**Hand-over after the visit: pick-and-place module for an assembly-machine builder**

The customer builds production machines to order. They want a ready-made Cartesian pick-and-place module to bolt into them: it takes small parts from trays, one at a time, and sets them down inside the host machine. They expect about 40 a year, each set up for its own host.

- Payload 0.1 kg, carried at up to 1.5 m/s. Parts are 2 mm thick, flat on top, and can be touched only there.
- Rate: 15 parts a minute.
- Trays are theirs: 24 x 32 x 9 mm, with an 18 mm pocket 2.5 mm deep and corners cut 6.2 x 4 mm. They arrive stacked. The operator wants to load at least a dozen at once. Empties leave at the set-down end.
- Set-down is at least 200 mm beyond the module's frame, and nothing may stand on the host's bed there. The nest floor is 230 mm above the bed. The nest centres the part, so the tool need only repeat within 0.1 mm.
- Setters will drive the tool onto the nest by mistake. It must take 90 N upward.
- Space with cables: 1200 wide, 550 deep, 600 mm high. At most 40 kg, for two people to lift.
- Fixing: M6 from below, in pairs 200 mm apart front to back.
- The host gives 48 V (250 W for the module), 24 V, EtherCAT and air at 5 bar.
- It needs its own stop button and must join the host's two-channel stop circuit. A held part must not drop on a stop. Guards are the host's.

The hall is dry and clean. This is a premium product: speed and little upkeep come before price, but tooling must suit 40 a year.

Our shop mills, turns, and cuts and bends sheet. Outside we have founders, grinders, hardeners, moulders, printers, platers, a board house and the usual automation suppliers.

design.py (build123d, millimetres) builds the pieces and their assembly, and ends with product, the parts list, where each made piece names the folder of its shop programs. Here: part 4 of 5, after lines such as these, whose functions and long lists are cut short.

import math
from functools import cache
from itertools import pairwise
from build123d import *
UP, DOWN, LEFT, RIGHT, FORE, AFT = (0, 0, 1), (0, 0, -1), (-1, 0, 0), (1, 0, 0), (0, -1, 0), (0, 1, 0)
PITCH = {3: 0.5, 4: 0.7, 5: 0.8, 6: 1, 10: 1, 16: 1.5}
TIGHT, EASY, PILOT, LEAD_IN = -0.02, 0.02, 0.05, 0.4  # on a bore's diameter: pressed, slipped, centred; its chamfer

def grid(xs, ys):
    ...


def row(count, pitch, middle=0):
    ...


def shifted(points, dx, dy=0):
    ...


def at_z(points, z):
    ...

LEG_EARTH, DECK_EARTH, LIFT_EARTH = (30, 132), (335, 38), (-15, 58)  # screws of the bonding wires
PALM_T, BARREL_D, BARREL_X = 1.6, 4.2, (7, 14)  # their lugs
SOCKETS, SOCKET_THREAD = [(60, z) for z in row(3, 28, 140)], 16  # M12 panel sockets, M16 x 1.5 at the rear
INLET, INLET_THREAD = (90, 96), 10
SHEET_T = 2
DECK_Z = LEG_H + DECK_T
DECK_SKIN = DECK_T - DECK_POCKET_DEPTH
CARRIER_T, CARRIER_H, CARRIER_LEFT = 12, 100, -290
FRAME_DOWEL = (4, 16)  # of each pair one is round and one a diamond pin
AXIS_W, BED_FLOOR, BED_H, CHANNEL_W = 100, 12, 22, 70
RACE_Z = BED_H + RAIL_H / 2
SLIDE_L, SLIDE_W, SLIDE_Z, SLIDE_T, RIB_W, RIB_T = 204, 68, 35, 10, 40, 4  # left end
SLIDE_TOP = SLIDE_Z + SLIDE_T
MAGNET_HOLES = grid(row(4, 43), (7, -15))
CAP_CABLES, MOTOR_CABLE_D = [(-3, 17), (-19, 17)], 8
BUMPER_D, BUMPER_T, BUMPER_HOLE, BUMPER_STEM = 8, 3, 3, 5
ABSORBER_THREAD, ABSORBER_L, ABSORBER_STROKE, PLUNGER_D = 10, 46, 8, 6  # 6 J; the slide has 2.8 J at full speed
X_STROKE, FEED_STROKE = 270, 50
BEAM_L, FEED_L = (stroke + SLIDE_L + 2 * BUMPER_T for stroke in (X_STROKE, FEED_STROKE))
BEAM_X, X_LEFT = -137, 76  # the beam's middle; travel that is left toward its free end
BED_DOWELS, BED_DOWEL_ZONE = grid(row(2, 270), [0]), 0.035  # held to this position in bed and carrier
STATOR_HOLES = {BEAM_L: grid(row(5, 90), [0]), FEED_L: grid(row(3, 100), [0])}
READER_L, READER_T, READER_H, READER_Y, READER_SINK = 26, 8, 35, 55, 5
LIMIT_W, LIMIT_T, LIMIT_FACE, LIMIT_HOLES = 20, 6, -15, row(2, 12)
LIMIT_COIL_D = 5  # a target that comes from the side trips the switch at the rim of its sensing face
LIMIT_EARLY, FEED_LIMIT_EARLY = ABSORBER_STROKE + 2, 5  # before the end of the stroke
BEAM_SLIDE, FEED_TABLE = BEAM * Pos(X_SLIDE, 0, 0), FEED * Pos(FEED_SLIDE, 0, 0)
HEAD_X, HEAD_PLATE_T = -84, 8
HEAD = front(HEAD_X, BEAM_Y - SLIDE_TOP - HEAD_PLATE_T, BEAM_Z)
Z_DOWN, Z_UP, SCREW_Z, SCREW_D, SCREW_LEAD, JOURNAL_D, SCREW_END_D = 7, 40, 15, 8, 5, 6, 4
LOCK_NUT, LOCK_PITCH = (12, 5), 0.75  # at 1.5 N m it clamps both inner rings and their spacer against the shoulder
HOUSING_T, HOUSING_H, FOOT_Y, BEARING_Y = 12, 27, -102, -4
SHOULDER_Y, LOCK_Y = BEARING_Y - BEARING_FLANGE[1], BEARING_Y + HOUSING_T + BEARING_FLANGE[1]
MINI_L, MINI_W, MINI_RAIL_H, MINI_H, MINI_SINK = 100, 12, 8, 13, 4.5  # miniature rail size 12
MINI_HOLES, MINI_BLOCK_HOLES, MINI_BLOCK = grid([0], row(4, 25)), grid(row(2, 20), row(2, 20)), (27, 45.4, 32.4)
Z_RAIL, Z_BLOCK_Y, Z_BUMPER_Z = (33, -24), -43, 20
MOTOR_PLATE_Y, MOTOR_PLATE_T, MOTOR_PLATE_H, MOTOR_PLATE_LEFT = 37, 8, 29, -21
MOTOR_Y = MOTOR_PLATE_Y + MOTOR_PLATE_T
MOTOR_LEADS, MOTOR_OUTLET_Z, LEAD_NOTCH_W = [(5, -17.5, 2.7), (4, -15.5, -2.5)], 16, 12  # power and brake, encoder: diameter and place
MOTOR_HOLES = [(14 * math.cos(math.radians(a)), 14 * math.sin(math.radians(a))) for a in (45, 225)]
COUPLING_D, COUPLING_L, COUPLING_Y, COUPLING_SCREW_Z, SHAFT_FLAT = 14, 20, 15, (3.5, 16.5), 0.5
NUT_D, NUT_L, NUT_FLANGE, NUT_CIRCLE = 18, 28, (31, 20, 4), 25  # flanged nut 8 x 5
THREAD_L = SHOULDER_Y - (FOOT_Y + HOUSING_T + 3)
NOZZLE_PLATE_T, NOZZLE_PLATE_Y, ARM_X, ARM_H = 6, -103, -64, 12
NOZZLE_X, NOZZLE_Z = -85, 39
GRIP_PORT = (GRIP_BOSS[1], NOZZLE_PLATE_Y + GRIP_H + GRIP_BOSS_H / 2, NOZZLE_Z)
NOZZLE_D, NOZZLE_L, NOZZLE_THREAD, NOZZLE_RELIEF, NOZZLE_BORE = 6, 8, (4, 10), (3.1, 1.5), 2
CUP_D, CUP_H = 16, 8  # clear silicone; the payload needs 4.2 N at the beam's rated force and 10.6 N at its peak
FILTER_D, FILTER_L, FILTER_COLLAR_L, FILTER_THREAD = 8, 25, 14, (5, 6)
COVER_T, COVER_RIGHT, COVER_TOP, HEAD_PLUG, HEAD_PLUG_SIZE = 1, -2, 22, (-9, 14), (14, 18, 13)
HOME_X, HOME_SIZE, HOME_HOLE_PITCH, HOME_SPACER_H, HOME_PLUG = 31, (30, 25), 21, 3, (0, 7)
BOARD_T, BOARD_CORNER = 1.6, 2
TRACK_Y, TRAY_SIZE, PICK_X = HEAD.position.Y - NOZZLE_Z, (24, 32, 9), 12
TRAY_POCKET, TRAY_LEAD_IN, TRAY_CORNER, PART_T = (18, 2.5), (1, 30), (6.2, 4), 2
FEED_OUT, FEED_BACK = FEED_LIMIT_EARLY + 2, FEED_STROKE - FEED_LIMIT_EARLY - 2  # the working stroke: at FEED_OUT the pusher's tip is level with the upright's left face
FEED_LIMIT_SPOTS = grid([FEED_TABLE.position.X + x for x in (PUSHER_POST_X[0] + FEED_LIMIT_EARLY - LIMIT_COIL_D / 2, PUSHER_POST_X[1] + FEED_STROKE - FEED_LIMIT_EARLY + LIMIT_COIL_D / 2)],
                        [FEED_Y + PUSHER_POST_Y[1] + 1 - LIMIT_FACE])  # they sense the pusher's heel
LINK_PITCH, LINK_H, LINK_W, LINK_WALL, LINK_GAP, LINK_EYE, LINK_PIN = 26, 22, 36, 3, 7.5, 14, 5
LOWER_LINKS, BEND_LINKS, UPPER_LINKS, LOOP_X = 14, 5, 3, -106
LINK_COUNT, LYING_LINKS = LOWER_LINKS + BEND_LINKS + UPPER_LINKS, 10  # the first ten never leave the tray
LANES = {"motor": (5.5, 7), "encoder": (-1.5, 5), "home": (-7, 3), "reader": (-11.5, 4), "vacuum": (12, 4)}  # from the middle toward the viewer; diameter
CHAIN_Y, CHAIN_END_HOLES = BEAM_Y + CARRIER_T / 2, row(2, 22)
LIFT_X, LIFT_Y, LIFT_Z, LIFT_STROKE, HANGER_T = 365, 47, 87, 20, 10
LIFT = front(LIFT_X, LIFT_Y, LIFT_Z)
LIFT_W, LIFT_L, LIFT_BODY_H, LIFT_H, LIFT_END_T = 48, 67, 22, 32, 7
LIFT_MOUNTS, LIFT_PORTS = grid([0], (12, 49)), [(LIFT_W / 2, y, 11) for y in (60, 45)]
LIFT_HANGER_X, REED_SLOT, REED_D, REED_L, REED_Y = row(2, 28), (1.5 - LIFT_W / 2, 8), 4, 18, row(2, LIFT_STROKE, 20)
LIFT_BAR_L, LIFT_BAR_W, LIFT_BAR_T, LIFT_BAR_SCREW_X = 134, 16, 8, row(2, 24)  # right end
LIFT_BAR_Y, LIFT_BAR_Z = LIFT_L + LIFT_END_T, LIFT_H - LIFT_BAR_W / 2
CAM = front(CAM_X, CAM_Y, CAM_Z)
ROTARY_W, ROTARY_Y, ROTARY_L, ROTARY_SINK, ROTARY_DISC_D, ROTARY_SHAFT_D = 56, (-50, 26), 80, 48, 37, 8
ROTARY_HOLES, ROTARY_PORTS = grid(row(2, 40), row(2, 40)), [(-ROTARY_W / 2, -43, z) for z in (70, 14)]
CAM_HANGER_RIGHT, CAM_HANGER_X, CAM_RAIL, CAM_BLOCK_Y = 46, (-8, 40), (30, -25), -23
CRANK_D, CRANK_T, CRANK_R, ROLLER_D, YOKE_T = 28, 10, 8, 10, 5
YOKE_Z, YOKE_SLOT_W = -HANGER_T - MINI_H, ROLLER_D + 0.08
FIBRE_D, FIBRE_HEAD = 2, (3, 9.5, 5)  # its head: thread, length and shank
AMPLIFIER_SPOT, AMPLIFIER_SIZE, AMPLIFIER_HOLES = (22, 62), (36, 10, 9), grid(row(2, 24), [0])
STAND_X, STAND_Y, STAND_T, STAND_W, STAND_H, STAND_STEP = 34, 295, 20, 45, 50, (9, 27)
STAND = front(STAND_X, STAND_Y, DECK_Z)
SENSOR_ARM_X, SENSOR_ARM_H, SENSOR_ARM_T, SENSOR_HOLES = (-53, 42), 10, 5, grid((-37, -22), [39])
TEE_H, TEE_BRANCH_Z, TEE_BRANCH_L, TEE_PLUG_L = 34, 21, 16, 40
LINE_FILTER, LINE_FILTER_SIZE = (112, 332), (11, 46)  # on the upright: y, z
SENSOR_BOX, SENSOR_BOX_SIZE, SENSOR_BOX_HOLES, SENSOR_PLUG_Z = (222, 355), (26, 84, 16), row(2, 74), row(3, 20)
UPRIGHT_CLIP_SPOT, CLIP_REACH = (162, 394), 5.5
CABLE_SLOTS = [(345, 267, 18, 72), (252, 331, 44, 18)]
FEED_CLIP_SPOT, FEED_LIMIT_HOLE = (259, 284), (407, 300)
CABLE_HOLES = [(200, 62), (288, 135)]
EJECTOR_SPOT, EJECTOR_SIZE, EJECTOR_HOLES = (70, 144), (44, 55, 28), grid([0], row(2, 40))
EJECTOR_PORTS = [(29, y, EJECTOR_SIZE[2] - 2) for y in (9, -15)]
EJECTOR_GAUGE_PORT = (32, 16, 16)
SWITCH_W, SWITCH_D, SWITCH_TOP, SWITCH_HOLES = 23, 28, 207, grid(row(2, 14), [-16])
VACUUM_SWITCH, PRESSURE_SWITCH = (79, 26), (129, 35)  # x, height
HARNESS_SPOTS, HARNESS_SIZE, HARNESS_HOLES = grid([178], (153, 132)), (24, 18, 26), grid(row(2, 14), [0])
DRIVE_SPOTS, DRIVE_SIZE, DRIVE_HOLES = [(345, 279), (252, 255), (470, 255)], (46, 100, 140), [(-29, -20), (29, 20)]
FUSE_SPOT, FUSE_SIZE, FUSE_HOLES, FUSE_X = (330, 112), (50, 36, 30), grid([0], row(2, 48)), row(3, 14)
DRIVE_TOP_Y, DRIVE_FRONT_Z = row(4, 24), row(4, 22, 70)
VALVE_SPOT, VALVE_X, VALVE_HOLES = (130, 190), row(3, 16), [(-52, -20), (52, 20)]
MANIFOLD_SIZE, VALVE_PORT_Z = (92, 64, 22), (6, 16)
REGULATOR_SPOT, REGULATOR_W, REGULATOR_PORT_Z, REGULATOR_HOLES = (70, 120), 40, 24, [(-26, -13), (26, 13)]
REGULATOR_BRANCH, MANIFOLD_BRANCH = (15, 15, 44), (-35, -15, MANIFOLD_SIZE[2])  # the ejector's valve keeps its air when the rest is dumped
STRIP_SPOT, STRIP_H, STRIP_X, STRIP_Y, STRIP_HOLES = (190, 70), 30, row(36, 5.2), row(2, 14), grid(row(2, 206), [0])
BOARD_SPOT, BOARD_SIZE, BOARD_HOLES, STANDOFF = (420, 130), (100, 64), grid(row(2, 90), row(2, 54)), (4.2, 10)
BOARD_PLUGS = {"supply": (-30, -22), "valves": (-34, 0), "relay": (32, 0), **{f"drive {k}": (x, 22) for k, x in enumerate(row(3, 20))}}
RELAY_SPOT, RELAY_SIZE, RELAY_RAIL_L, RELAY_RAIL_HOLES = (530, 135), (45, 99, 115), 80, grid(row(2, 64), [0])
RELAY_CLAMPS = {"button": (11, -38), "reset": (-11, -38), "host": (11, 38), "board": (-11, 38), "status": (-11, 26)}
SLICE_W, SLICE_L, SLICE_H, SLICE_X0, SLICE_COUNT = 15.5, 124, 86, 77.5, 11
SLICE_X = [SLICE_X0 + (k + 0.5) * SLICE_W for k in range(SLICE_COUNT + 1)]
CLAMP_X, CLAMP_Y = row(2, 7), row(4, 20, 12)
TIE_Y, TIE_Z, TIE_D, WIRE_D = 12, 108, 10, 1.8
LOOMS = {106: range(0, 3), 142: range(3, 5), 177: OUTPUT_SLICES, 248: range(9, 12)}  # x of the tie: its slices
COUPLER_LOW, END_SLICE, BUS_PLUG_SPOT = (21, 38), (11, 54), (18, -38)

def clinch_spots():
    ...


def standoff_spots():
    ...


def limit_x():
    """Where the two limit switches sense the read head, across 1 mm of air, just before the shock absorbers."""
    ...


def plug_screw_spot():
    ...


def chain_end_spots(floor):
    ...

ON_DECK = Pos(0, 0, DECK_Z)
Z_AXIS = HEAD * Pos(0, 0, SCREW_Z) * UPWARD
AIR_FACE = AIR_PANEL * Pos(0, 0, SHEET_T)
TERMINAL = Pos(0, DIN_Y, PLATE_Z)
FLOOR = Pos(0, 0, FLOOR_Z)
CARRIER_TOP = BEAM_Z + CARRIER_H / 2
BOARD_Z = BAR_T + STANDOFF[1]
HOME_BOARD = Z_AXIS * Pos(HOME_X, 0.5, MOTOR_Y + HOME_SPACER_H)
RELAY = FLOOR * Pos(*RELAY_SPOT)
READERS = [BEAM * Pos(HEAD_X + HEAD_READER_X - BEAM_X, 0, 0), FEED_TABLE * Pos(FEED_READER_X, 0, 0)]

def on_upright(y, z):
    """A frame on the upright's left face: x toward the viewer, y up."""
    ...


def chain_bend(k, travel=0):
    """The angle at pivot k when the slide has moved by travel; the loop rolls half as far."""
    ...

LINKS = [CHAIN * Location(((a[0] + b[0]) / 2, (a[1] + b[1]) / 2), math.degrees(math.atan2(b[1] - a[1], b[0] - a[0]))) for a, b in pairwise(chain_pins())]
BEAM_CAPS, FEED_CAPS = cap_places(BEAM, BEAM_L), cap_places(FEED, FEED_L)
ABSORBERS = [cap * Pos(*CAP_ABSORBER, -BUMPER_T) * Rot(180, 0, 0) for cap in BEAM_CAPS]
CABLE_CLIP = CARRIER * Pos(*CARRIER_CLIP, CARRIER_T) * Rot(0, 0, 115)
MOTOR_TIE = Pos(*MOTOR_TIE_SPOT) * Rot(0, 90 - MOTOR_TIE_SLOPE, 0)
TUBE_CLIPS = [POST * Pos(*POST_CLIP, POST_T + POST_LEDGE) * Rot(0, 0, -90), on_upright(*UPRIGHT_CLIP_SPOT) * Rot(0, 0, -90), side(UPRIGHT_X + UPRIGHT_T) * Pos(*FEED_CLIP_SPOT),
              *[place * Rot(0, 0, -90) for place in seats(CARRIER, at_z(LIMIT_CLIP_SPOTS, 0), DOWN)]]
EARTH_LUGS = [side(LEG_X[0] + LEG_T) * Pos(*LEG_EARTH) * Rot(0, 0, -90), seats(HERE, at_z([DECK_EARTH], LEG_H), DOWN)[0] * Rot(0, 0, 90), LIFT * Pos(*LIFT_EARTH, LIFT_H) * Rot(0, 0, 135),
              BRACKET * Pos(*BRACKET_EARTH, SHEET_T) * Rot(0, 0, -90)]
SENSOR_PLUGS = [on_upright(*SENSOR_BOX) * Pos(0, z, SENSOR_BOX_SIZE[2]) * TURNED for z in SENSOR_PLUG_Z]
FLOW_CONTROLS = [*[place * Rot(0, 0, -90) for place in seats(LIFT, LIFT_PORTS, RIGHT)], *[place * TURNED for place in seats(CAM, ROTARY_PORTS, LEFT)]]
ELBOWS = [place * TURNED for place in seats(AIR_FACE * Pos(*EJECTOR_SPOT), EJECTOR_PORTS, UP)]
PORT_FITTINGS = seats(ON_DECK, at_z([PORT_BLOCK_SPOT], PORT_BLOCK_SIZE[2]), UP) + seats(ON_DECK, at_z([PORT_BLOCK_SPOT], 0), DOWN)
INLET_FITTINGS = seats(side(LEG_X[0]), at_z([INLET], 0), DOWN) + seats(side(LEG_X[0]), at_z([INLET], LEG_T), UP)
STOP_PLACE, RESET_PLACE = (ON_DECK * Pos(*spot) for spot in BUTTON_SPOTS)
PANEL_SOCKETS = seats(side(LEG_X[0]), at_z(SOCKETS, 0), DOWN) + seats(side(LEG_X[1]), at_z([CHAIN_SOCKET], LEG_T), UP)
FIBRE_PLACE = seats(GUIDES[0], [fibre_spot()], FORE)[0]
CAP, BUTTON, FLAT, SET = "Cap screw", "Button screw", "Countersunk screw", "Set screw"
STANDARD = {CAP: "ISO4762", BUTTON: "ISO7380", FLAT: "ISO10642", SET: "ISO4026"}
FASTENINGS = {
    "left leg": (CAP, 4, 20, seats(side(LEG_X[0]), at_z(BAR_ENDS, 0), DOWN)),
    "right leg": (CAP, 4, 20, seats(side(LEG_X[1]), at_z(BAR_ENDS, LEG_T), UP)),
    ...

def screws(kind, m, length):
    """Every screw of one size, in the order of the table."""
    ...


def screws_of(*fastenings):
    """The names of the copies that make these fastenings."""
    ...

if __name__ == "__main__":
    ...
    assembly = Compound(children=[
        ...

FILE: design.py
        *screws(SET, 3, 4),  # Set screw M3x4
        *screws(SET, 3, 5),  # Set screw M3x5
        *screws(SET, 4, 10),  # Set screw M4x10
    ])
    # ------------------------------------------------------------ Cables and tubes
    def link_body(k):
        return "frame" if k < LYING_LINKS else "slide" if k == LINK_COUNT - 1 else f"chain link {k}"

    def link_pin(k):
        return (LINKS[k] * Pos(-LINK_PITCH / 2, 0, 0)).position

    def run(*knees, body="frame", most=60):
        """Points and directions along straight legs, each knee rounded as far as its legs allow."""
        points = [Vector(p) for p in knees]
        legs = [b - a for a, b in pairwise(points)]
        ways = [v.normalized() for v in legs]
        tans = [0, *[math.tan(math.radians(a.get_angle(b)) / 2) for a, b in pairwise(ways)], 0]
        stations = [(points[0], ways[0])]
        for k in range(1, len(legs)):
            r = min(most, *[legs[n].length / (tans[n] + tans[n + 1]) for n in (k - 1, k)])
            ahead, angle = ways[k - 1], 2 * math.atan(tans[k])
            inward, count = (ways[k] - ahead * math.cos(angle)).normalized(), math.ceil(angle / 0.6)
            for t in (angle * n / count for n in range(count + 1)):
                stations.append((points[k] + ahead * r * (math.sin(t) - tans[k]) + inward * r * (1 - math.cos(t)), ahead * math.cos(t) + inward * math.sin(t)))
        stations.append((points[-1], ways[-1]))
        return [[body, p, way] for k, (p, way) in enumerate(stations) if k == len(stations) - 1 or (stations[k + 1][0] - p).length > 1]

    def cable(d, finish, *runs):
        return {"d": d, "finish": finish, "through": [station for stations in runs for station in stations]}

    def spot(frame, *point):
        return (frame * Pos(*point)).position

    def leave(point, way, reach):
        """A cable's end, and its first knee straight out from there."""
        return Vector(point), Vector(point) + Vector(way) * reach

    def enter(point, way, reach):
        return leave(point, way, reach)[::-1]

    def drive_top(k, socket):
        return spot(FLOOR * Pos(*DRIVE_SPOTS[k]), 0, DRIVE_TOP_Y[socket], DRIVE_SIZE[2])

    def drive_front(k, socket):
        return spot(FLOOR * Pos(*DRIVE_SPOTS[k]), 0, -DRIVE_SIZE[1] / 2, DRIVE_FRONT_Z[socket])

    def pole(k, rear=1):
        return spot(FLOOR * Pos(*STRIP_SPOT), STRIP_X[k], STRIP_Y[rear], STRIP_H)

    def board_plug(name):
        return spot(Pos(*BOARD_SPOT, BOARD_Z), *BOARD_PLUGS[name], BOARD_T)

    def valve_port(k, level):
        return spot(FLOOR * Pos(*VALVE_SPOT), VALVE_X[k], -MANIFOLD_SIZE[1] / 2, VALVE_PORT_Z[level])

    def manifold_end(s):
        return spot(FLOOR * Pos(*VALVE_SPOT), s * MANIFOLD_SIZE[0] / 2, 0, MANIFOLD_SIZE[2] - 6)

    def regulator_port(s):
        return spot(FLOOR * Pos(*REGULATOR_SPOT), s * REGULATOR_W / 2, 0, REGULATOR_PORT_Z)

    def banjo(place, reach):
        return enter(spot(place, 12, 0, 7), Plane(place).x_dir, reach)

    def lug(k, reach):
        return leave(spot(EARTH_LUGS[k], BARREL_X[1], 0, BARREL_D / 2), Plane(EARTH_LUGS[k]).x_dir, reach)

    def fuse_outlet(k):
        return spot(FLOOR * Pos(*FUSE_SPOT), FUSE_X[k], FUSE_SIZE[1] / 4, FUSE_SIZE[2])

    def harness(k, x):
        return spot(AIR_FACE * Pos(*HARNESS_SPOTS[k]), x, 0, HARNESS_SIZE[2])

    def panel_socket(k):
        return spot(PANEL_SOCKETS[k], 0, 0, -15)

    def relay_clamp(name):
        return spot(RELAY, *RELAY_CLAMPS[name], RELAY_SIZE[2])

    def button_lead(place, reach):
        return leave(spot(place, 0, 0, -DECK_SKIN - 46), DOWN, reach)

    def clip_eye(place, d, along=0):
        return spot(place, d / 2 + CLIP_REACH, along, d / 2 + 1)

    def cap_hole(caps, k):
        return spot(caps[1], *CAP_CABLES[k], 0)

    def motor_tie(side, along=0):
        return spot(MOTOR_TIE, side * MOTOR_CABLE_D / 2, 0, along)

    def sensor_plug(k, reach):
        return enter(spot(SENSOR_PLUGS[k], 14, 0, 15), AFT, reach)

    def chained(name, finish, below, above, beyond=()):
        """A cable from the frame through its lane of the chain to the slide."""
        lane, d = LANES[name]
        links = [[link_body(k), spot(LINKS[k], 0, 0, lane), Plane(LINKS[k]).x_dir] for k in range(LYING_LINKS - 1, LINK_COUNT - 1)]
        fixed, moving = spot(LINKS[0], 0, 0, lane), spot(LINKS[-1], 0, 0, lane)
        return cable(d, finish, run(*below[:-1], fixed + Vector(RIGHT) * below[-1], fixed), links, run(moving, moving + Vector(RIGHT) * above[0], *above[1:], body="slide"), beyond)

    def loom(tie_x, slices):
        """Three wires from each slice, through one tie, to the terminal strip."""
        wires = [(k, n) for k in slices for n in range(3)]
        places = grid(row(len(slices), WIRE_D + 0.2, tie_x), row(3, WIRE_D + 0.2, TIE_Z))
        return [cable(WIRE_D, WIRE_COLOURS[k], run(*leave(spot(TERMINAL, SLICE_X[k] + CLAMP_X[n % 2], CLAMP_Y[2 - n], SLICE_H), UP, 8 + 2 * n),
                                                   (x, TIE_Y - 12, z), (x, TIE_Y + 14 + 3 * n, z), *enter(pole(3 * k + n, 0), UP, 18))) for (k, n), (x, z) in zip(wires, places)]

    JACKET, LIGHT_JACKET, TUBE, VACUUM_TUBE = "#18181e rubber", "#77757a rubber", "#18181e plastic", "#6f7a34 plastic"
    WIRE_COLOURS = [f"{c} plastic" for c in ("#24459a", "#1c2a22", "#5a4a3c", "#38383c", "#b02428", *["#d2602c"] * 4, "#2a3f78", "#8c8a88", "#b09a50")]
    HEAD_PLUG_TOP = [spot(HEAD, HEAD_PLUG[0] + dx, HEAD_PLUG[1] + HEAD_PLUG_SIZE[1], HOUSING_H + COVER_T + 9) for dx in (-3.5, 3.7)]
    FILTER_ENDS = [spot(on_upright(*LINE_FILTER), 0, s * LINE_FILTER_SIZE[1] / 2, LINE_FILTER_SIZE[0] / 2 + 1) for s in (-1, 1)]
    AMPLIFIER_ENDS = [spot(ON_DECK * Pos(*AMPLIFIER_SPOT), s * AMPLIFIER_SIZE[0] / 2, 0, 4) for s in (-1, 1)]
    SWITCH_PORTS = [spot(AIR_FACE * Pos(x, SWITCH_TOP), SWITCH_W / 2, 7 - h, 16) for x, h in (VACUUM_SWITCH, PRESSURE_SWITCH)]
    SWITCH_LEADS = [spot(AIR_FACE * Pos(x, SWITCH_TOP), -SWITCH_W / 2, 6 - h, 8) for x, h in (VACUUM_SWITCH, PRESSURE_SWITCH)]
    LIMIT_LEADS = [(limit_x()[0], CHAIN_Y + 6, CARRIER_TOP + 3), (limit_x()[1] + LIMIT_W / 2, CHAIN_Y - 8, CARRIER_TOP + 3)]
    CHAIN_SLOT = [(CABLE_SLOTS[1][0] + dx, CABLE_SLOTS[1][1]) for dx in (-12, -3, 5, 12)]
    FEED_SLOT = (CABLE_SLOTS[0][0], CABLE_SLOTS[0][1] + 4)
    cables = [
        # Supplies and bus
        cable(6, JACKET, run(*leave(panel_socket(0), RIGHT, 22), (38, 92, 16), (250, 92, 16), *enter(spot(FLOOR * Pos(*FUSE_SPOT), -FUSE_SIZE[0] / 2, -FUSE_SIZE[1] / 4, FUSE_SIZE[2] / 3), LEFT, 22), most=20)),
        cable(6, JACKET, run(*leave(panel_socket(1), RIGHT, 22), (38, 46, 104), (44, 42, 70), *enter(pole(2), UP, 34))),
        cable(5, LIGHT_JACKET, run(*leave(panel_socket(2), RIGHT, 18), (36, 75, 135), (30, 76, 60), (36, 150, 80), (200, 170, 105), *enter(drive_front(1, 2), FORE, 30))),
        *[cable(5, LIGHT_JACKET, run(*leave(drive_front(a, 3), FORE, 28), *enter(drive_front(b, 2), FORE, 28))) for a, b in ((1, 0), (0, 2))],
        cable(5, LIGHT_JACKET, run(*leave(drive_front(2, 3), FORE, 40), (330, 110, 60), (300, 20, 70), (285, -40, 95), *enter(spot(TERMINAL, SLICE_X[-1] + BUS_PLUG_SPOT[0], BUS_PLUG_SPOT[1], COUPLER_LOW[1] + 32), UP, 20))),
        *[cable(5, JACKET, run(*leave(fuse_outlet(n), UP, 24), *enter(drive_front(k, 0), FORE, 26))) for n, k in enumerate((1, 0, 2))],
        cable(2.5, "#8fa030 plastic", run(*lug(0, 12), (24, 24, 60), *enter(pole(0), UP, 14))),
        # Stop circuit
        *[cable(4, JACKET, run(*leave(pole(n), UP, 16), *enter(board_plug(name), UP, 30))) for name, n in (("supply", 35), ("valves", 33))],
        *[cable(5, JACKET, run(*leave(board_plug(f"drive {n}"), UP, 50), *enter(drive_front(k, 1), FORE, 22 + 16 * (k == 1)))) for n, k in enumerate((1, 0, 2))],
        *[cable(4, JACKET, run(*button_lead(place, 22), *enter(relay_clamp(name), UP, 22))) for place, name in ((STOP_PLACE, "button"), (RESET_PLACE, "reset"))],
        cable(5, JACKET, run(*leave(panel_socket(3), LEFT, 30), (550, 230, 150), *enter(relay_clamp("host"), UP, 24))),
        cable(5, JACKET, run(*leave(relay_clamp("board"), UP, 22), (484, 150, 149), *enter(board_plug("relay"), UP, 70))),
        cable(3, JACKET, run(*leave(relay_clamp("status"), UP, 14), (480, 120, 141), (400, 88, 60), *enter(pole(31), UP, 34))),
        # Beam and feed motors
        cable(MOTOR_CABLE_D, JACKET, run(*leave(cap_hole(BEAM_CAPS, 0), RIGHT, 112), motor_tie(-1, -40), motor_tie(-1), most=150)[:-1],
              run(motor_tie(-1), motor_tie(-1, 6), (322, 285, 458), (362, 243, 472), *enter(drive_top(0, 0), UP, 233))),
        cable(MOTOR_CABLE_D, JACKET, run(*leave(cap_hole(BEAM_CAPS, 1), RIGHT, 40), *[clip_eye(CABLE_CLIP, MOTOR_CABLE_D + 0.6, s * 24) for s in (1, -1)], motor_tie(1, -20), motor_tie(1), most=150)[:-1],
              run(motor_tie(1), motor_tie(1, 3), (327, 262, 456), (360, 291, 431), *enter(drive_top(0, 2), UP, 233))),
        *[cable(MOTOR_CABLE_D, JACKET, run(*leave(cap_hole(FEED_CAPS, k), RIGHT, 44), (662, y, 168), (550, y, 168), (520, 219 + 24 * n, 192), *enter(drive_top(2, n), UP, 40))) for k, y, n in ((0, 200, 1), (1, 170, 0))],
        cable(4, JACKET, run(*leave(spot(READERS[1], 0, READER_Y + READER_T / 2, SLIDE_TOP - 12), AFT, 52), (396, 292, 334), (368, 282, 340), body="feed"),
              run(clip_eye(TUBE_CLIPS[2], 4.4, 8), clip_eye(TUBE_CLIPS[2], 4.4, -12), (*FEED_SLOT, 240), (*FEED_SLOT, 188), *enter(drive_top(2, 2), UP, 36), most=20)),
        *[cable(3, JACKET, run(*leave((x, y + 6, DECK_Z + 3), AFT, 8), ((x + FEED_LIMIT_HOLE[0]) / 2, y + 28, 246), (FEED_LIMIT_HOLE[0] + 2 * s, FEED_LIMIT_HOLE[1], 250), (FEED_LIMIT_HOLE[0] + 2 * s, FEED_LIMIT_HOLE[1], 190),
                               *enter(drive_top(2, 3) + Vector(AFT) * 2 * s, UP, 28))) for (x, y), s in zip(FEED_LIMIT_SPOTS, (-1, 1))],
        # Through the chain: Z motor and brake, Z encoder, read head, home board, vacuum
        chained("motor", JACKET, [*leave(drive_top(1, 3), UP, 24), (*CHAIN_SLOT[0], 186), (*CHAIN_SLOT[0], 240), (292, 326, 300), (298, 330, 396), 62],
                [42, (-4, 262, 510), (-58, 210, 476), (-92, 211, 430), *enter(HEAD_PLUG_TOP[0], UP, 14)]),
        chained("encoder", LIGHT_JACKET, [*leave(drive_top(1, 2), UP, 30), (*CHAIN_SLOT[1], 186), (*CHAIN_SLOT[1], 240), (299, 332, 300), (305, 336, 396), 66],
                [52, (22, 262, 484), (-34, 208, 460), (-76, 204, 440), *enter(HEAD_PLUG_TOP[1], UP, 18)]),
        chained("home", LIGHT_JACKET, [*leave(drive_top(1, 1), UP, 36), (*CHAIN_SLOT[2], 190), (*CHAIN_SLOT[2], 240), (303, 338, 300), (306, 342, 396), 62],
                [58, (26, 266, 490), (-30, 220, 468), (-44, 236, 452), *enter(spot(HOME_BOARD, *HOME_PLUG, BOARD_T), UP, 30)]),
        chained("reader", LIGHT_JACKET, [*leave(drive_top(0, 3), UP, 30), (*CHAIN_SLOT[3], 186), (*CHAIN_SLOT[3], 240), (306, 344, 300), (300, 346, 396), 58],
                [62, (30, 270, 495), (-30, 232, 476), (-54, 268, 452), *enter(spot(READERS[0], READER_L / 2, READER_Y, SLIDE_TOP - 18), RIGHT, 22)]),
        chained("vacuum", VACUUM_TUBE, [*leave(FILTER_ENDS[1], UP, 31), clip_eye(TUBE_CLIPS[1], 4.4, 15), clip_eye(TUBE_CLIPS[1], 4.4, -15), (307, 205, 403), (306, 268, 402), 62],
                [36, (8, 270, 480), (-4, 228, 462), (-34, 200, 452), (-70, 197, 434), (-80, 197, 416)],
                run((-98, 208, 300), *enter(spot(HEAD, GRIP_PORT[0] + FILTER_L + FILTER_COLLAR_L, *GRIP_PORT[1:]), RIGHT, 22), body="head")),
        *[cable(d, JACKET, run(spot(HEAD, HEAD_PLUG[0] + dx, COVER_TOP + dy, HOUSING_H + COVER_T), spot(Z_AXIS, x, y, COVER_TOP + dy), spot(Z_AXIS, x, y, MOTOR_Y + MOTOR_OUTLET_Z), body="slide"))
          for (d, x, y), (dx, dy) in zip(MOTOR_LEADS, ((-4, 3), (0, 7.5)))],
        cable(2.5, "#8fa030 plastic", run(*lug(3, 30), *enter(spot(HEAD, HEAD_PLUG[0] + 1, HEAD_PLUG[1] + HEAD_PLUG_SIZE[1], MOTOR_PLATE_H + SHEET_T + BARREL_D / 2), UP, 24), body="slide")),
        # Sensors and valves
        cable(4, JACKET, run(*leave(spot(STAND, SENSOR_HOLES[1][0], 30, STAND_T - 12), AFT, 20), (46, 308, 281), clip_eye(TUBE_CLIPS[0], 4.4, -12), clip_eye(TUBE_CLIPS[0], 4.4, 42), (142, 302, 243), (205, 280, 232), (281, 262, 232), *sensor_plug(0, 22))),
        cable(3, JACKET, run(*leave(LIMIT_LEADS[0], AFT, 14), (LIMIT_LEADS[0][0] + 14, 328, 394), clip_eye(TUBE_CLIPS[3], 4.4) + Vector(LEFT) * 24, clip_eye(TUBE_CLIPS[4], 4.4) + Vector(RIGHT) * 40, (282, 321, 412), (282, 293, 414), *sensor_plug(1, 57))),
        cable(3, JACKET, run(*leave(LIMIT_LEADS[1], RIGHT, 140), (290, 297, 409), (292, 296, 375), *sensor_plug(2, 24))),
        cable(5, JACKET, run(*leave(spot(on_upright(*SENSOR_BOX), 0, -SENSOR_BOX_SIZE[1] / 2, 4), DOWN, 22), (304, 150, 296), (*CABLE_HOLES[1], 262), (*CABLE_HOLES[1], 185), (286, 60, 112), (196, 6, 116), *enter(harness(0, 6), FORE, 30))),
        cable(4, JACKET, run(*leave(AMPLIFIER_ENDS[1], RIGHT, 140), (*CABLE_HOLES[0], 240), (*CABLE_HOLES[0], 190), (194, 30, 170), *enter(harness(1, 6), FORE, 16))),
        cable(FIBRE_D, TUBE, run(*leave(AMPLIFIER_ENDS[0], LEFT, 8), (-8, 110, 240), *enter(spot(FIBRE_PLACE, 0, 0, FIBRE_HEAD[2]), FORE, 24))),  # optical fibre
        cable(3, JACKET, run(*leave(pole(13), UP, 30), (298, 130, 70), (298, 230, 120), (306, 267, 172), *enter(drive_top(0, 1), UP, 20))),
        cable(3, JACKET, run(*leave(spot(AIR_FACE * Pos(*EJECTOR_SPOT), 12, -EJECTOR_SIZE[1] / 2, 10), DOWN, 30), *enter(pole(18), UP, 36))),
        *[cable(4, JACKET, run(*leave(harness(k, -6), FORE, 22 - 8 * k), (160 - 8 * k, 28, 104), *enter(pole(12 - 2 * k), UP, 36))) for k in (0, 1)],
        cable(3, JACKET, run(*leave(SWITCH_LEADS[0], LEFT, 24), (44, 56, 92), (60, 66, 78), *enter(pole(6), UP, 44))),
        cable(3, JACKET, run(*leave(SWITCH_LEADS[1], LEFT, 10), (108, 62, 100), *enter(pole(8), UP, 30))),
        *[cable(2, JACKET, run(*leave(spot(LIFT, REED_SLOT[0] - REED_D / 2, y + REED_L - 2, REED_SLOT[1]), LEFT, 12), *enter(pole(n), UP, 40))) for y, n in zip(REED_Y, (28, 27))],
        cable(3, JACKET, run(*leave(spot(CAM, ROTARY_W / 2, -40, 20), RIGHT, 14), (276, 77, 96), *enter(pole(30), UP, 24))),
        cable(3, JACKET, run(*leave(spot(FLOOR * Pos(*REGULATOR_SPOT), 0, REGULATOR_W / 2 + 8, 40), UP, 66), (170, 136, 112), *enter(pole(20), UP, 36))),
        *[cable(3, JACKET, run(*leave(spot(FLOOR * Pos(*VALVE_SPOT), x, 30, MANIFOLD_SIZE[2] + 30), UP, 12), *enter(pole(15 + k), UP, 30))) for k, x in enumerate(VALVE_X)],
        cable(2.5, "#8fa030 plastic", run(*lug(2, 14), (327, 9, 174), body="lift"), run((331, 6, 192), (335, 6, 198), *lug(1, 16)[::-1])),
        # Air
        cable(6, TUBE, run(*leave(spot(INLET_FITTINGS[1], 0, 0, 16), RIGHT, 84), *enter(regulator_port(1), RIGHT, 25))),
        cable(6, TUBE, run(*leave(regulator_port(-1), LEFT, 24), *enter(manifold_end(-1), LEFT, 58))),
        cable(4, TUBE, run(*leave(spot(FLOOR * Pos(*REGULATOR_SPOT), *REGULATOR_BRANCH), UP, 20), *enter(spot(FLOOR * Pos(*VALVE_SPOT), *MANIFOLD_BRANCH), UP, 42), most=15)),
        cable(4, TUBE, run(*leave(SWITCH_PORTS[1], RIGHT, 15), (156, 54, 96), (198, 150, 96), *enter(manifold_end(1), RIGHT, 22))),

        cable(4, TUBE, run(*leave(SWITCH_PORTS[0], RIGHT, 11.5), spot(AIR_FACE * Pos(*EJECTOR_SPOT), *EJECTOR_GAUGE_PORT))),
        cable(4, TUBE, run(*leave(valve_port(0, 1), FORE, 14), (104, 142, 104), (60, 84, 104), (36, 32, 104), *banjo(ELBOWS[0], 54))),
        cable(4, TUBE, run(*leave(spot(PORT_FITTINGS[1], 0, 0, 14), DOWN, 104), (190, 44, 108), (40, 26, 104), *banjo(ELBOWS[1], 47))),
        cable(4, TUBE, run(*leave(spot(PORT_FITTINGS[0], 0, 0, TEE_H), UP, 9), *enter(FILTER_ENDS[0], DOWN, 9))),
        *[cable(4, TUBE, run(*leave(valve_port(1, n), FORE, 40 - 14 * n), (150, 112, 76 + 6 * n), *banjo(FLOW_CONTROLS[2 + n], 26))) for n in (0, 1)],
        *[cable(4, TUBE, run(*leave(valve_port(2, n), FORE, 30 - 12 * n), (210, 128 + 8 * n, 62), *banjo(FLOW_CONTROLS[1 - n], 50))) for n in (0, 1)],
        *[wire for tie_x, slices in LOOMS.items() for wire in loom(tie_x, slices)],
    ]

    # ------------------------------------------------------------ Product
    def copies(piece, *numbers):
        return [f"{piece}-{k}" for k in numbers]

    def first(piece, count):
        return copies(piece, *range(1, count + 1))

    def one(*pieces):
        return [f"{piece}-1" for piece in pieces]

    def made(name, material, finish, **more):
        return {name: {"folder": name.lower().replace(" ", "_"), "material": material, "finish": finish, **more}}

    def bought(name, material, finish, grams, threads=(), **more):
        return {"bought": name, "material": material, "finish": finish, "grams": grams, **({"threads": list(threads)} if threads else {}), **more}

    def thread(points, way, m, depth, male=False, pitch=None):
        """Threads that run from the points against way."""
        return [{"male": male, "d": m, "pitch": pitch or PITCH[m], "from": p, "to": [a - depth * b for a, b in zip(p, way)]} for p in points]

    def put(names, way, travel=80):
        return {"put": names, "from": way, "travel": travel}

    def drive_in(*fastenings):
        steps = []
        for key in fastenings:
            _, _, length, places = FASTENINGS[key]
            steps.append(put(screws_of(key), [round(v) for v in Plane(places[0]).z_dir], length + 7))
        return steps

    def group(name, *steps):
        return {"group": name, "steps": list(steps)}

    def traverse(start, end, seconds):
        """Runs the beam's slide from start to end; the chain rolls along, link by link."""
        count = math.ceil(abs(end - start) / (LINK_PITCH / 2))
        places = [start + (end - start) * (n + 1) / count for n in range(count)]
        return [{"move": {"x": x, **{f"chain {k}": chain_bend(k, x) - chain_bend(k) for k in MOVING_LINKS if k not in SETTLING_PIVOTS}}, "seconds": seconds / count, "steady": True} for x in places]

    def axis_steps(name, k, out, across, caps, length):
        """Builds one linear axis on the bench; out is the way its table faces, across the side of its scale."""
        big, back = name.capitalize(), [-v for v in out]
        return [
            group(f"{name} slide", put([f"Slide-{k}"], out), put(one(f"{big} magnet plate"), back), *drive_in(f"{name} magnets"), put(first(f"{big} ball block", 4), back), *drive_in(f"{name} blocks")),
            *[group(f"{name} {key}", *steps) for key, steps in zip(("end cap", "cable cap"), caps)],
            group(f"{name} axis", put(one(f"{big} bed"), out), put(one(f"{big} stator"), out), *drive_in(f"{name} stator"), put(one(f"{big} scale"), across),
                  put(first(f"{big} rail", 2), out), *drive_in(f"{name} datum rail"), put([f"@{name} slide"], LEFT, length), *drive_in(f"{name} preload", f"{name} pushed rail"),
                  put([f"@{name} end cap"], LEFT, 30), *drive_in(f"{name} end cap"), put([f"@{name} cable cap"], RIGHT, 30), *drive_in(f"{name} cable cap")),
        ]

    def pins(size, k):
        return [f"{size} dowel-{k}", f"{size} diamond pin-{k}"]

    def pin_holes(seat_point, holes, d):
        """A seat and two pin holes far apart as datums, the holes held to a close position."""
        return {"datums": [seat_point, *holes], "features": [{"at": p, "d": d, "position": BED_DOWEL_ZONE} for p in holes]}

    def feed_one():
        """The lift takes the stack, the pusher goes back under it, and pushes the lowest tray out while the stop is open."""
        moves = [{"lift": LIFT_STROKE}, {"feed": FEED_BACK}, {"lift": 0, "cam": 180}, {"feed": FEED_OUT}, {"cam": 0}]
        return [{"move": move, "seconds": 0.5} for move in moves]

    ALU, SHEET, ACETAL = "aluminium 6061-T6", "aluminium 5052-H32", "acetal (POM)"
    SILVER, GREY, PALE, BLACK, RED = "anodised aluminium", "#8f8888 anodised aluminium", "#bdb2ae anodised aluminium", "#1c1c20 anodised aluminium", "#b01c30 anodised aluminium"
    TERMINAL_GREY, WHITE = "#c4c2ba plastic", "#e6e6e8 plastic"
    MINI = "profile rail and carriage miniature 12, long, 100 long, 3.72 kN"
    MOTOR = "brushless servo motor 25 mm frame, 48 V 30 W, 0.095 N m, 6000 rpm, with encoder and brake 0.1 N m"
    BALL_SCREW = "ball screw and nut 8 x 5, ends machined, 1.3 kN"
    SLIDE_TABLE = "pneumatic slide table, twin cylinder bore 12, stroke 20, 5 bar, with two reed switches"
    ROTARY = "pneumatic rotary actuator, 180 deg, 0.9 N m at 5 bar, with end stops and two position sensors"
    VALVES = "valve manifold with three 5/2 solenoid valves with spring return, 24 V 1 W, the first with its own air feed, silencers and one blanking plug"
    E_STOP = "emergency stop button 22 mm, 40 mm head, two NC contacts"
    RESET = "push button 22 mm, flush, one NO contact"
    ABSORBER = "hydraulic shock absorber M10 x 1, stroke 8, 6 J, with end stop and lock nut"
    BEARING = "flanged ball bearing F686 ZZ C3, 6 x 13 x 5, 1.08 kN"
    DRAG_CHAIN = "cable drag chain 36 x 22, pitch 26, R 42, 22 links, end brackets with strain relief"
    X_PICK, X_PLACE = PICK_X - HEAD_X - NOZZLE_X, 2 * LIMIT_EARLY - X_LEFT
    CUP_LIP = spot(HEAD, NOZZLE_X, NOZZLE_PLATE_Y - NOZZLE_L - CUP_H, NOZZLE_Z)
    Z_PICK = DECK_Z + TRAY_SIZE[2] - TRAY_POCKET[1] + PART_T - CUP_LIP.Z
    MOVING_LINKS, SETTLING_PIVOTS, LINK_PLAY = range(LYING_LINKS, LINK_COUNT - 1), (LOWER_LINKS, LOWER_LINKS + BEND_LINKS - 1), 1
    STANDOFFS, CLINCH_NUTS = first("Standoff", len(standoff_spots())), first("Clinch nut", len(clinch_spots()))
    FILTER = "vacuum filter M5 with push-in collar, 4 mm tube"

    def axis_pieces(big, length, stroke):
        guide = f"profile rail 15 high with V raceway, {length} long, and two recirculating ball blocks, 3.4 kN"
        motor = f"linear motor 48 V, 40 N, peak 120 N: three-phase stator {length} long with Hall sensors, and magnet plate"
        return {
            f"{big} rail": bought(guide, "bearing steel", "#cfc6c2 steel", round(1.15 * length)),
            f"{big} ball block": bought(guide, "bearing steel", "ground steel", 55),
            f"{big} stator": bought(motor, "copper in epoxy", "#a4a6a6 plastic", round(2.4 * length), thread(at_z(STATOR_HOLES[length], BED_FLOOR), DOWN, 4, 7.5)),
            f"{big} magnet plate": bought(motor, "steel and NdFeB magnets", "nickel", 400, thread(at_z(MAGNET_HOLES, SLIDE_Z - RIB_T), UP, 3, 6.5)),
            f"{big} scale": bought(f"self-adhesive encoder scale tape, {stroke} mm measuring length", "stainless steel", "gold", round(0.025 * stroke + 1)),
        }

    product = {
        "name": "Cartesian pick-and-place robot module",
        "yearly": 40,
        "pieces": {
            **made("Deck", ALU, GREY), **made("Left leg", ALU, SILVER), **made("Right leg", ALU, SILVER), **made("Front frame", SHEET, PALE),
            **made("Rear panel", SHEET, BLACK), **made("Floor bar", ALU, SILVER), **made("Floor sheet", SHEET, BLACK), **made("Terminal plate", SHEET, GREY),
            **made("Upright", ALU, SILVER), **made("Beam post", ALU, SILVER), **made("Beam carrier", ALU, SILVER), **made("Cable guard", SHEET, SILVER),
            **made("Beam bed", ALU, PALE), **made("Feed bed", ALU, PALE), **made("Slide", ALU, PALE), **made("End cap", ALU, RED), **made("Cable cap", ALU, RED),
            **made("Feed end cap", ALU, RED), **made("Feed cable cap", ALU, RED), **made("Pusher post", ALU, BLACK), **made("Pusher", ALU, BLACK),
            **made("Magazine", ALU, SILVER), **made("Track guide", ALU, GREY), **made("Lift arm", ALU, BLACK),
            **made("Tray holder", ALU, PALE), **made("Abutment", ALU, SILVER), **made("Chain tray", SHEET, SILVER), **made("Chain bracket", SHEET, "#e8e4d4 anodised aluminium"),
            **made("Head plate", ALU, PALE), **made("Foot block", ALU, SILVER), **made("Bearing block", ALU, SILVER), **made("Motor plate", ALU, SILVER),
            **made("Bearing spacer", "stainless steel 303", "stainless steel"), **made("Head cover", SHEET, PALE), **made("Z carriage", ALU, SILVER), **made("Nozzle plate", ALU, PALE),
            **made("Nozzle holder", ACETAL, "#96705c plastic", threads=thread([(NOZZLE_X, NOZZLE_PLATE_Y, NOZZLE_Z)], FORE, NOZZLE_THREAD[0], NOZZLE_THREAD[1] + 2)),
            **made("Nozzle", "stainless steel 303", "stainless steel", threads=thread([(0, 0, NOZZLE_THREAD[1])], UP, NOZZLE_THREAD[0], NOZZLE_THREAD[1] - NOZZLE_RELIEF[1], True)),
            **made("Lift hanger", ALU, BLACK), **made("Lift bar", ALU, SILVER), **made("Lift post", "stainless steel 303", "stainless steel"), **made("Post bush", ACETAL, WHITE),
            **made("Cam hanger", ALU, BLACK), **made("Crank", ALU, BLACK), **made("Yoke", "case-hardening steel 16MnCr5", "blackened steel"), **made("Stop finger", ACETAL, WHITE),
            **made("Nest plate", ALU, PALE), **made("Sensor stand", ALU, SILVER), **made("Sensor arm", ALU, GREY),
            **made("Port block", ALU, SILVER), **made("Air panel", SHEET, BLACK), **made("Home board", "FR4", "green"), **made("Stop board", "FR4", "black"),
            **axis_pieces("Beam", BEAM_L, X_STROKE), **axis_pieces("Feed", FEED_L, FEED_STROKE),
            "Read head": bought("linear encoder read head, 1 micron, 5 V", "zinc", "black plastic", 22),
            "Limit switch": bought(f"flat inductive limit switch for all metals (factor 1), flush sensing face {LIMIT_COIL_D} mm, range 3 mm, 24 V, PNP", "PBT", "black plastic", 6),
            "Bumper": bought("rubber bumper 8 x 3 with M3 stud", "rubber", "black rubber", 0.5, thread([(0, 0, 0)], UP, BUMPER_HOLE, BUMPER_STEM, True)),
            "Head bumper": bought("rubber bumper 10 x 10 with M3 stud", "rubber", "black rubber", 1.2, thread([(0, 0, 0)], UP, BUMPER_HOLE, BUMPER_STEM, True)),
            "Shock absorber": bought(ABSORBER, "steel", "blackened steel", 17, thread([(0, 0, 0)], UP, ABSORBER_THREAD, ABSORBER_L - 4, True)),
            "Absorber plunger": bought(ABSORBER, "steel", "grey steel", 3),
            "Absorber nut": bought(ABSORBER, "steel", "blackened steel", 2, thread([(0, 0, 4)], UP, ABSORBER_THREAD, 4)),
            "Tray": bought("part tray 24 x 32 x 9 of the host", "POM", "#5a5654 plastic", 7, prop=True),
            "Chain link": bought(DRAG_CHAIN, "PA6-GF30", "#26262e plastic", 4),
            "Chain fixed end": bought(DRAG_CHAIN, "PA6-GF30", "#26262e plastic", 6, thread(chain_end_spots(1), AFT, 3, 4)),
            "Chain moving end": bought(DRAG_CHAIN, "PA6-GF30", "#26262e plastic", 6, thread(chain_end_spots(-1), FORE, 3, 4)),
            "Miniature rail": bought(MINI, "bearing steel", "ground steel", 65),
            "Miniature rail block": bought(MINI, "bearing steel", "ground steel", 54, thread(at_z(MINI_BLOCK_HOLES, MINI_H), UP, 3, 3.5)),
            "Bearing outer ring": bought(BEARING, "bearing steel", "ground steel", 2), "Bearing inner ring": bought(BEARING, "bearing steel", "ground steel", 1),
            "Ball screw": bought(BALL_SCREW, "bearing steel", "bright steel", 36, thread([(0, 0, 0)], UP, SCREW_D, THREAD_L, True, SCREW_LEAD)
                                 + thread([(0, 0, COUPLING_Y - 0.5 - SHOULDER_Y)], UP, JOURNAL_D, COUPLING_Y + 1 - LOCK_Y, True, LOCK_PITCH)),
            "Bearing lock nut": bought("self-locking bearing nut M6 x 0.75", "steel", "blackened steel", 2.5, thread([(0, 0, LOCK_NUT[1])], UP, JOURNAL_D, LOCK_NUT[1], False, LOCK_PITCH)),
            "Ball nut": bought(BALL_SCREW, "bearing steel", "grey steel", 50, thread([(0, 0, NUT_L - NUT_FLANGE[2])], UP, SCREW_D, NUT_L, False, SCREW_LEAD)),
            "Coupling": bought("bellows coupling 14 x 20, bores 4 and 5, 0.5 N m", "aluminium", "aluminium", 7, thread([(0, -COUPLING_D / 2, z) for z in COUPLING_SCREW_Z], FORE, 3, 4.5)),
            "Z motor": bought(MOTOR, "steel", "#d8d6cc paint", 220, thread(at_z(MOTOR_HOLES, 0), DOWN, 3, 7)),
            "Z rotor": bought(MOTOR, "steel", "bright steel", 60),
            "Head plug": bought("surface-mount motor connector, 12 pins, 5 A", "PA6", "black plastic", 4, thread([(0, plug_screw_spot()[1] - HEAD_PLUG[1], 0)], DOWN, 3, 6)),
            "Flag magnet": {"bought": "MAGNET 10x4"},
            "Bush circlip": bought("shaft circlip DIN 471 14 x 1, groove 13.4 x 1.1", "spring steel", "blackened spring steel", 0.65),
            "Ring terminal": bought("bare ring terminal 2.5 mm2, M4", "copper, tinned", "tin", 1.2),
            "Suction cup": bought("vacuum suction cup 16 mm, flat, with barb groove, 11.5 N at 0.85 bar", "silicone", "clear", 0.5),
            "Nozzle filter": bought(FILTER, "PBT", "black plastic", 2, thread([(0, 0, 0)], UP, *FILTER_THREAD, True)),
            "Filter collar": bought(FILTER, "POM", "#a01c2c plastic", 0.5),
            "Lift cylinder body": bought(SLIDE_TABLE, "aluminium", SILVER, 230, thread(at_z(LIFT_MOUNTS, 0), DOWN, 4, 12) + thread(LIFT_PORTS, RIGHT, 5, 5)),
            "Lift cylinder table": bought(SLIDE_TABLE, "aluminium", "#dcdce2 anodised aluminium", 120, thread([(x, LIFT_BAR_Y, LIFT_BAR_Z) for x in LIFT_BAR_SCREW_X], AFT, 4, 9) + thread(at_z([LIFT_EARTH], LIFT_H), UP, 4, 8)),
            "Lift reed switch": bought(SLIDE_TABLE, "PBT", "black plastic", 2),
            "Rotary actuator body": bought(ROTARY, "aluminium", "#dcdce2 anodised aluminium", 560, thread(ROTARY_PORTS, LEFT, 5, 5)),
            "Rotary actuator shaft": bought(ROTARY, "steel", "#d8d6d4 steel", 110),
            "Track roller": bought("stud track roller 10 mm, M3, needle bearing", "bearing steel", "ground steel", 4, thread([(0, 0, 0)], UP, 3, 7, True)),
            "Flow control": bought("banjo flow control fitting M5, 4 mm tube, swivelling", "brass", WHITE, 7, thread([(0, 0, 0)], UP, 5, 4, True)),
            "Elbow fitting": bought("banjo elbow fitting M5, 4 mm tube, swivelling", "brass", WHITE, 5, thread([(0, 0, 0)], UP, 5, 4, True)),
            "Tube fitting": bought("push-in fitting M5, 4 mm tube", "brass", "brass", 4, thread([(0, 0, 0)], UP, 5, 4, True)),
            "Run tee": bought("push-in run tee M5, 4 mm tube, swivelling, its branch plugged", "brass", "#3c3426 brass", 10, thread([(0, 0, 0)], UP, 5, 4, True)),
            "Inlet fitting": bought("push-in fitting M10 x 1, 6 mm tube", "brass", "brass", 10, thread([(0, 0, 0)], UP, INLET_THREAD, 4, True)),
            "Line filter": bought("in-line vacuum filter, 4 mm tube", "PC", "#d8c8c8 plastic", 5),
            "Filter clip": bought("P-clip 11 mm", "PA6", "#aab0c8 plastic", 1), "Tube clip": bought("P-clip 4 mm", "PA6", WHITE, 0.4), "Cable clip": bought("P-clip 8 mm", "PA6", WHITE, 0.7),
            "Vacuum ejector": bought("vacuum ejector with filter, silencer, check valve and blow-off valve 24 V 1 W, -0.85 bar", "PBT", WHITE, 70, thread(EJECTOR_PORTS, UP, 5, 5) + thread(at_z(EJECTOR_HOLES, 0), DOWN, 3, 8)),
            "Vacuum switch": bought("vacuum switch 24 V, PNP", "PBT", WHITE, 25, thread(at_z(SWITCH_HOLES, 0), DOWN, 3, 8)),
            "Pressure switch": bought("pressure switch 10 bar, 24 V, PNP", "PBT", WHITE, 35, thread(at_z(SWITCH_HOLES, 0), DOWN, 3, 8)),
            "Valve manifold": bought(VALVES, "aluminium", BLACK, 260), "Blanking plug": bought(VALVES, "PBT", "black plastic", 0.4),
            "Solenoid valve": bought(VALVES, "PBT", "#303034 plastic", 50),
            "Regulator": bought("filter regulator with gauge, soft-start and dump valve 24 V 1 W, 6 mm tube, with a 4 mm outlet ahead of the dump valve", "zinc", "#303034 plastic", 230),
            "Harness connector": bought("harness connector, 6 poles, latching, 5 A", "PA6", "#cfc2a8 plastic", 9, thread(at_z(HARNESS_HOLES, 0), DOWN, 3, 8)),
            **{name: bought(f"M12 panel socket, M16 thread, {kind}", "brass", "nickel", 22, thread([(0, 0, 0)], UP, SOCKET_THREAD, 15, True)) for name, kind in (
                ("Power socket", "L-coded, 63 V, 16 A"), ("Logic socket", "A-coded, 4 pins, 30 V, 4 A"), ("Bus socket", "D-coded, shielded, 100 Mbit"), ("Stop chain socket", "A-coded, 8 pins, 30 V, 2 A"))},
            "Servo drive": bought("servo drive 48 V, 4 A, peak 12 A, EtherCAT, with 24 V logic supply, safe torque off, brake output, quick-stop and limit inputs", "aluminium", "#26242a paint", 420),
            "Terminal strip": bought("spring terminal strip, 36 poles, 17 A", "PA6", "#303034 plastic", 140),
            "Fuse block": bought("distribution block 58 V with three 5 A blade fuses", "PA6", "#303034 plastic", 55),
            "Emergency stop button": bought(E_STOP, "PA6", "red plastic", 25, thread([(0, 0, 0)], UP, 22, 16, True, 1)),
            "Emergency stop contacts": bought(E_STOP, "PA6", "black plastic", 40, thread([(0, 0, 0)], UP, 22, 16, False, 1)),
            "Reset button": bought(RESET, "PA6", "blue plastic", 12, thread([(0, 0, 0)], UP, 22, 16, True, 1)),
            "Reset contacts": bought(RESET, "PA6", "black plastic", 30, thread([(0, 0, 0)], UP, 22, 16, False, 1)),
            "Safety relay": bought("safety relay 24 V 2.5 W, PL e, two channels, monitored reset, force-guided contacts 6 A: two at once, two delayed, one for status", "PA6", "#26242a plastic", 320),
            "Relay rail": bought("top-hat rail EN 60715 35 x 7.5, 80 long", "steel", "zinc steel", 28),
            "Sensor box": bought("sensor distribution box, three M8 sockets, 24 V", "PBT", "#4a4442 plastic", 45, thread(at_z(grid([0], SENSOR_PLUG_Z), SENSOR_BOX_SIZE[2]), UP, 8, 7, False, 1)),
            "Sensor plug": bought("angled M8 plug with coupling screw, 3 pins", "brass", "nickel", 6, thread([(0, 0, 0)], UP, 8, 6, True, 1)),
            "Part sensor": bought("diffuse light sensor 24 V, PNP", "PBT", "#2c2236 plastic", 12, thread(at_z(SENSOR_HOLES, 0), UP, 3, 7)),
            "Fibre amplifier": bought("fibre-optic sensor amplifier 24 V, PNP", "PBT", "black plastic", 8),
            "Fibre head": bought("diffuse fibre-optic head M3", "brass", "nickel", 1, thread([(0, 0, 0)], UP, *FIBRE_HEAD[:2], True)),
            "DIN rail": bought("top-hat rail EN 60715 35 x 7.5, 240 long", "steel", "zinc steel", 85),
            "End slice": bought("bus terminal end slice", "PA6", TERMINAL_GREY, 40),
            "Input slice": bought("bus terminal slice, 4 inputs, 24 V", "PA6", TERMINAL_GREY, 80, inside="#202024 plastic"),
            "Output slice": bought("bus terminal slice, 8 outputs, 24 V 0.5 A", "PA6", TERMINAL_GREY, 80, inside="#202024 plastic"),
            "Bus coupler": bought("EtherCAT bus coupler, 24 V", "PA6", TERMINAL_GREY, 150, inside="#202024 plastic"),
            "Bus plug": bought("RJ45 plug with boot", "PC", "#b8aaa0 plastic", 6),
            **{name: bought("cable tie 2.5 x 100", "PA6", WHITE, 0.2) for name in ("Cable tie", "Motor cable tie")},
            "Feed spacer": bought("aluminium round spacer M5 x 10, plain, outside 10", "aluminium", "aluminium", 1.5),
            "Tray spacer": bought("aluminium round spacer M3 x 10, plain, outside 6", "aluminium", "aluminium", 0.5),
            "Board spacer": bought("aluminium round spacer M3 x 3, plain, outside 6", "aluminium", "aluminium", 0.2),
            "Standoff": {"bought": "STANDOFF M3x10"}, "Clinch nut": {"bought": "CLINCH M4"}, "Nut M4": {"bought": "ISO4032 M4"},
            "Earth stud": {"bought": "STUD M4x8"}, "Earth nut": {"bought": "ISO4032 M4"},
            "Frame dowel": {"bought": "ISO2338 4x16"}, "Head dowel": {"bought": "ISO2338 3x10"}, "Lift pin": {"bought": "ISO2338 4x55"}, "Washer M3": {"bought": "ISO7089 M3"},
            "Frame diamond pin": bought("diamond locating pin 4 m6 x 16, hardened", "steel", "ground steel", 1.2), "Head diamond pin": bought("diamond locating pin 3 m6 x 10, hardened", "steel", "ground steel", 0.4),
            **{f"{kind} M{m}x{length}": {"bought": f"{STANDARD[kind]} M{m}x{length}", "finish": "zinc steel"} for kind, m, length, _ in FASTENINGS.values()},
        },
        "bodies": {
            "frame": one("Deck"),
            "slide": [*one("Slide", "Beam magnet plate", "Read head", "Head plate", "Miniature rail", "Foot block", "Bearing block", "Motor plate", "Z motor", "Home board",
                           "Head cover", "Head plug", "Chain bracket", "Earth stud", "Earth nut", "Chain moving end"), "Ring terminal-4", *first("Head bumper", 2), *first("Beam ball block", 4), *first("Head dowel", 3), *first("Head diamond pin", 3),
                      *first("Bearing outer ring", 2), *first("Board spacer", 2),
                      *screws_of("beam blocks", "beam magnets", "head plate", "head reader", "z rail", "bearing block", "foot block", "head cover", "head plug", "motor", "motor plate", "home board",
                                 "chain bracket", "bracket foot", "moving end")],
            "screw": [*one("Ball screw", "Bearing spacer", "Bearing lock nut", "Coupling", "Z rotor"), *first("Bearing inner ring", 2), *screws_of("coupling")],
            "head": [*one("Z carriage", "Miniature rail block", "Ball nut", "Flag magnet", "Nozzle plate", "Nozzle holder", "Nozzle", "Suction cup", "Nozzle filter", "Filter collar"),
                     *pins("Head", 4), *first("Washer M3", 2), *screws_of("z block", "ball nut", "nozzle plate", "nozzle holder")],
            "feed": ["Slide-2", "Read head-2", *one("Feed magnet plate", "Tray holder", "Abutment", "Pusher post", "Pusher"), *first("Feed ball block", 4),
                     *screws_of("feed blocks", "feed magnets", "feed load", "feed reader", "pusher post", "pusher")],
            "lift": [*one("Lift cylinder table", "Lift bar", "Lift arm"), *first("Lift post", 2), *first("Lift pin", 4), "Ring terminal-3", *screws_of("lift bar", "lift posts", "lift arm", "lift earth")],
            "left plunger": ["Absorber plunger-1"], "right plunger": ["Absorber plunger-2"],
            "crank": [*one("Rotary actuator shaft", "Crank", "Track roller"), *screws_of("crank")],
            "stop": [*one("Yoke", "Stop finger"), "Miniature rail block-2", *screws_of("yoke", "finger")],
            **{link_body(k): [f"Chain link-{k}"] for k in MOVING_LINKS},
        },
        "joins": [
            *[[pin, piece, "press"] for k, piece in enumerate(one("Deck", "Deck", "Beam carrier")) for pin in pins("Frame", k + 1)],
            *[[pin, piece, "press"] for k, piece in enumerate(one("Slide", "Head plate", "Head plate", "Nozzle plate")) for pin in pins("Head", k + 1)],
            *[[pin, "Lift arm-1", "press"] for pin in first("Lift pin", 4)], ["Tray-1", "Deck-1", "rests"],
            *[[bush, "Deck-1", "press"] for bush in first("Post bush", 2)], *[[f"Bush circlip-{k}", f"Post bush-{k}", "snap"] for k in (1, 2)],
            *[[piece, "Floor sheet-1", "press"] for piece in (*STANDOFFS, *CLINCH_NUTS)],
            ["Earth stud-1", "Chain bracket-1", "press"], ["Suction cup-1", "Nozzle-1", "snap"], ["Flag magnet-1", "Z carriage-1", "glue"],
            *[[ring, "Bearing block-1", "press"] for ring in first("Bearing outer ring", 2)], *[[ring, "Ball screw-1", "press"] for ring in first("Bearing inner ring", 2)],
            ["Beam scale-1", "Beam bed-1", "glue"], ["Feed scale-1", "Feed bed-1", "glue"], ["Line filter-1", "Filter clip-1", "clamp"],
            ["Bus plug-1", "Bus coupler-1", "snap"], ["Safety relay-1", "Relay rail-1", "snap"],
            *[[piece, "DIN rail-1", "snap"] for piece in (*one("End slice", "Bus coupler"), *first("Input slice", 7), *first("Output slice", 4))],
        ],
        "tolerances": {
            "Beam bed": pin_holes((0, 0, 0), at_z(BED_DOWELS, BED_FLOOR / 4), FRAME_DOWEL[0] + EASY),
            "Beam carrier": pin_holes((BEAM_X, 0, CARRIER_T), at_z(shifted(BED_DOWELS, BEAM_X), CARRIER_T / 2), FRAME_DOWEL[0] + TIGHT),
        },
        "joints": [
            {"name": "x", "type": "slide", "on": "frame", "moves": "slide", "at": (BEAM_SLIDE * Pos(0, 0, RACE_Z)).position, "axis": RIGHT, "range": [-X_LEFT, X_STROKE - X_LEFT]},
            {"name": "z", "type": "slide", "on": "slide", "moves": "head", "at": (HEAD * Pos(Z_RAIL[0], Z_BLOCK_Y, MINI_H)).position, "axis": UP, "range": [-Z_DOWN, Z_UP]},
            {"name": "z screw", "type": "hinge", "on": "slide", "moves": "screw", "at": Z_AXIS.position, "axis": UP},
            {"name": "feed", "type": "slide", "on": "frame", "moves": "feed", "at": (FEED_TABLE * Pos(0, 0, RACE_Z)).position, "axis": RIGHT, "range": [0, FEED_STROKE]},
            {"name": "lift", "type": "slide", "on": "frame", "moves": "lift", "at": (LIFT * Pos(0, LIFT_L / 2, LIFT_BODY_H)).position, "axis": UP, "range": [0, LIFT_STROKE]},
            {"name": "cam", "type": "hinge", "on": "frame", "moves": "crank", "at": CAM.position, "axis": AFT, "range": [0, 180]},
            {"name": "stop", "type": "slide", "on": "frame", "moves": "stop", "at": (CAM * Pos(CAM_RAIL[0], CAM_BLOCK_Y, YOKE_Z)).position, "axis": UP, "range": [0, 2 * CRANK_R]},
            *[{"name": f"{end} absorber", "type": "slide", "on": "frame", "moves": f"{end} plunger", "at": place.position, "axis": way, "range": [0, ABSORBER_STROKE]}
              for end, place, way in zip(("left", "right"), ABSORBERS, (LEFT, RIGHT))],
            *[{"name": f"chain {k}", "type": "hinge", "on": link_body(k - 1), "moves": link_body(k), "at": link_pin(k), "axis": AFT,
               "range": [-chain_bend(k) - LINK_PLAY * (k > LYING_LINKS), 180 / BEND_LINKS - chain_bend(k) + LINK_PLAY], "limp": True} for k in MOVING_LINKS],
        ],
        "couples": [{"follows": "z screw", "drive": "z", "ratio": -360 / SCREW_LEAD, "between": ["Ball screw-1", "Ball nut-1"], "unit": True}],
        "followers": [{"joint": f"{end} absorber", "between": [f"Absorber plunger-{k}", "Slide-1"], "toward": -1} for k, end in ((1, "left"), (2, "right"))],
        "loops": [{"between": ["stop", "crank"], "at": (CAM * Pos(0, -CRANK_R, YOKE_Z - YOKE_T / 2)).position, "axis": AFT, "type": "slot", "along": RIGHT},
                  {"between": [link_body(LINK_COUNT - 2), "slide"], "at": link_pin(LINK_COUNT - 1), "axis": AFT}],
        "stops": [
            {"joint": "x", "at": -X_LEFT, "between": ["Slide-1", "Shock absorber-1"]}, {"joint": "x", "at": X_STROKE - X_LEFT, "between": ["Slide-1", "Shock absorber-2"]},
            {"joint": "feed", "at": 0, "between": ["Slide-2", "Bumper-1"]}, {"joint": "feed", "at": FEED_STROKE, "between": ["Slide-2", "Bumper-2"]},
            {"joint": "z", "at": -Z_DOWN, "between": ["Z carriage-1", "Head bumper-1"]}, {"joint": "z", "at": Z_UP, "between": ["Z carriage-1", "Head bumper-2"]},
        ],
        "drives": [
            {"joint": "x", "by": ["Beam stator-1", "Beam magnet plate-1"], "rated": 40, "peak": 120, "speed": 1500},
            {"joint": "z", "by": ["Z motor-1", "Z rotor-1"], "rated": 30, "peak": 90, "speed": 300, "brake": True},  # the drive's limits; motor and screw could give 105 N
            {"joint": "feed", "by": ["Feed stator-1", "Feed magnet plate-1"], "rated": 40, "peak": 120, "speed": 500},
            {"joint": "lift", "by": ["Lift cylinder body-1", "Lift cylinder table-1"], "rated": 100, "peak": 110, "speed": 200},
            {"joint": "cam", "by": ["Rotary actuator body-1", "Rotary actuator shaft-1"], "rated": 0.9, "peak": 0.9, "speed": 360},
        ],
        "tools": [{"on": "Suction cup-1", "at": CUP_LIP, "payload_kg": 0.1}],
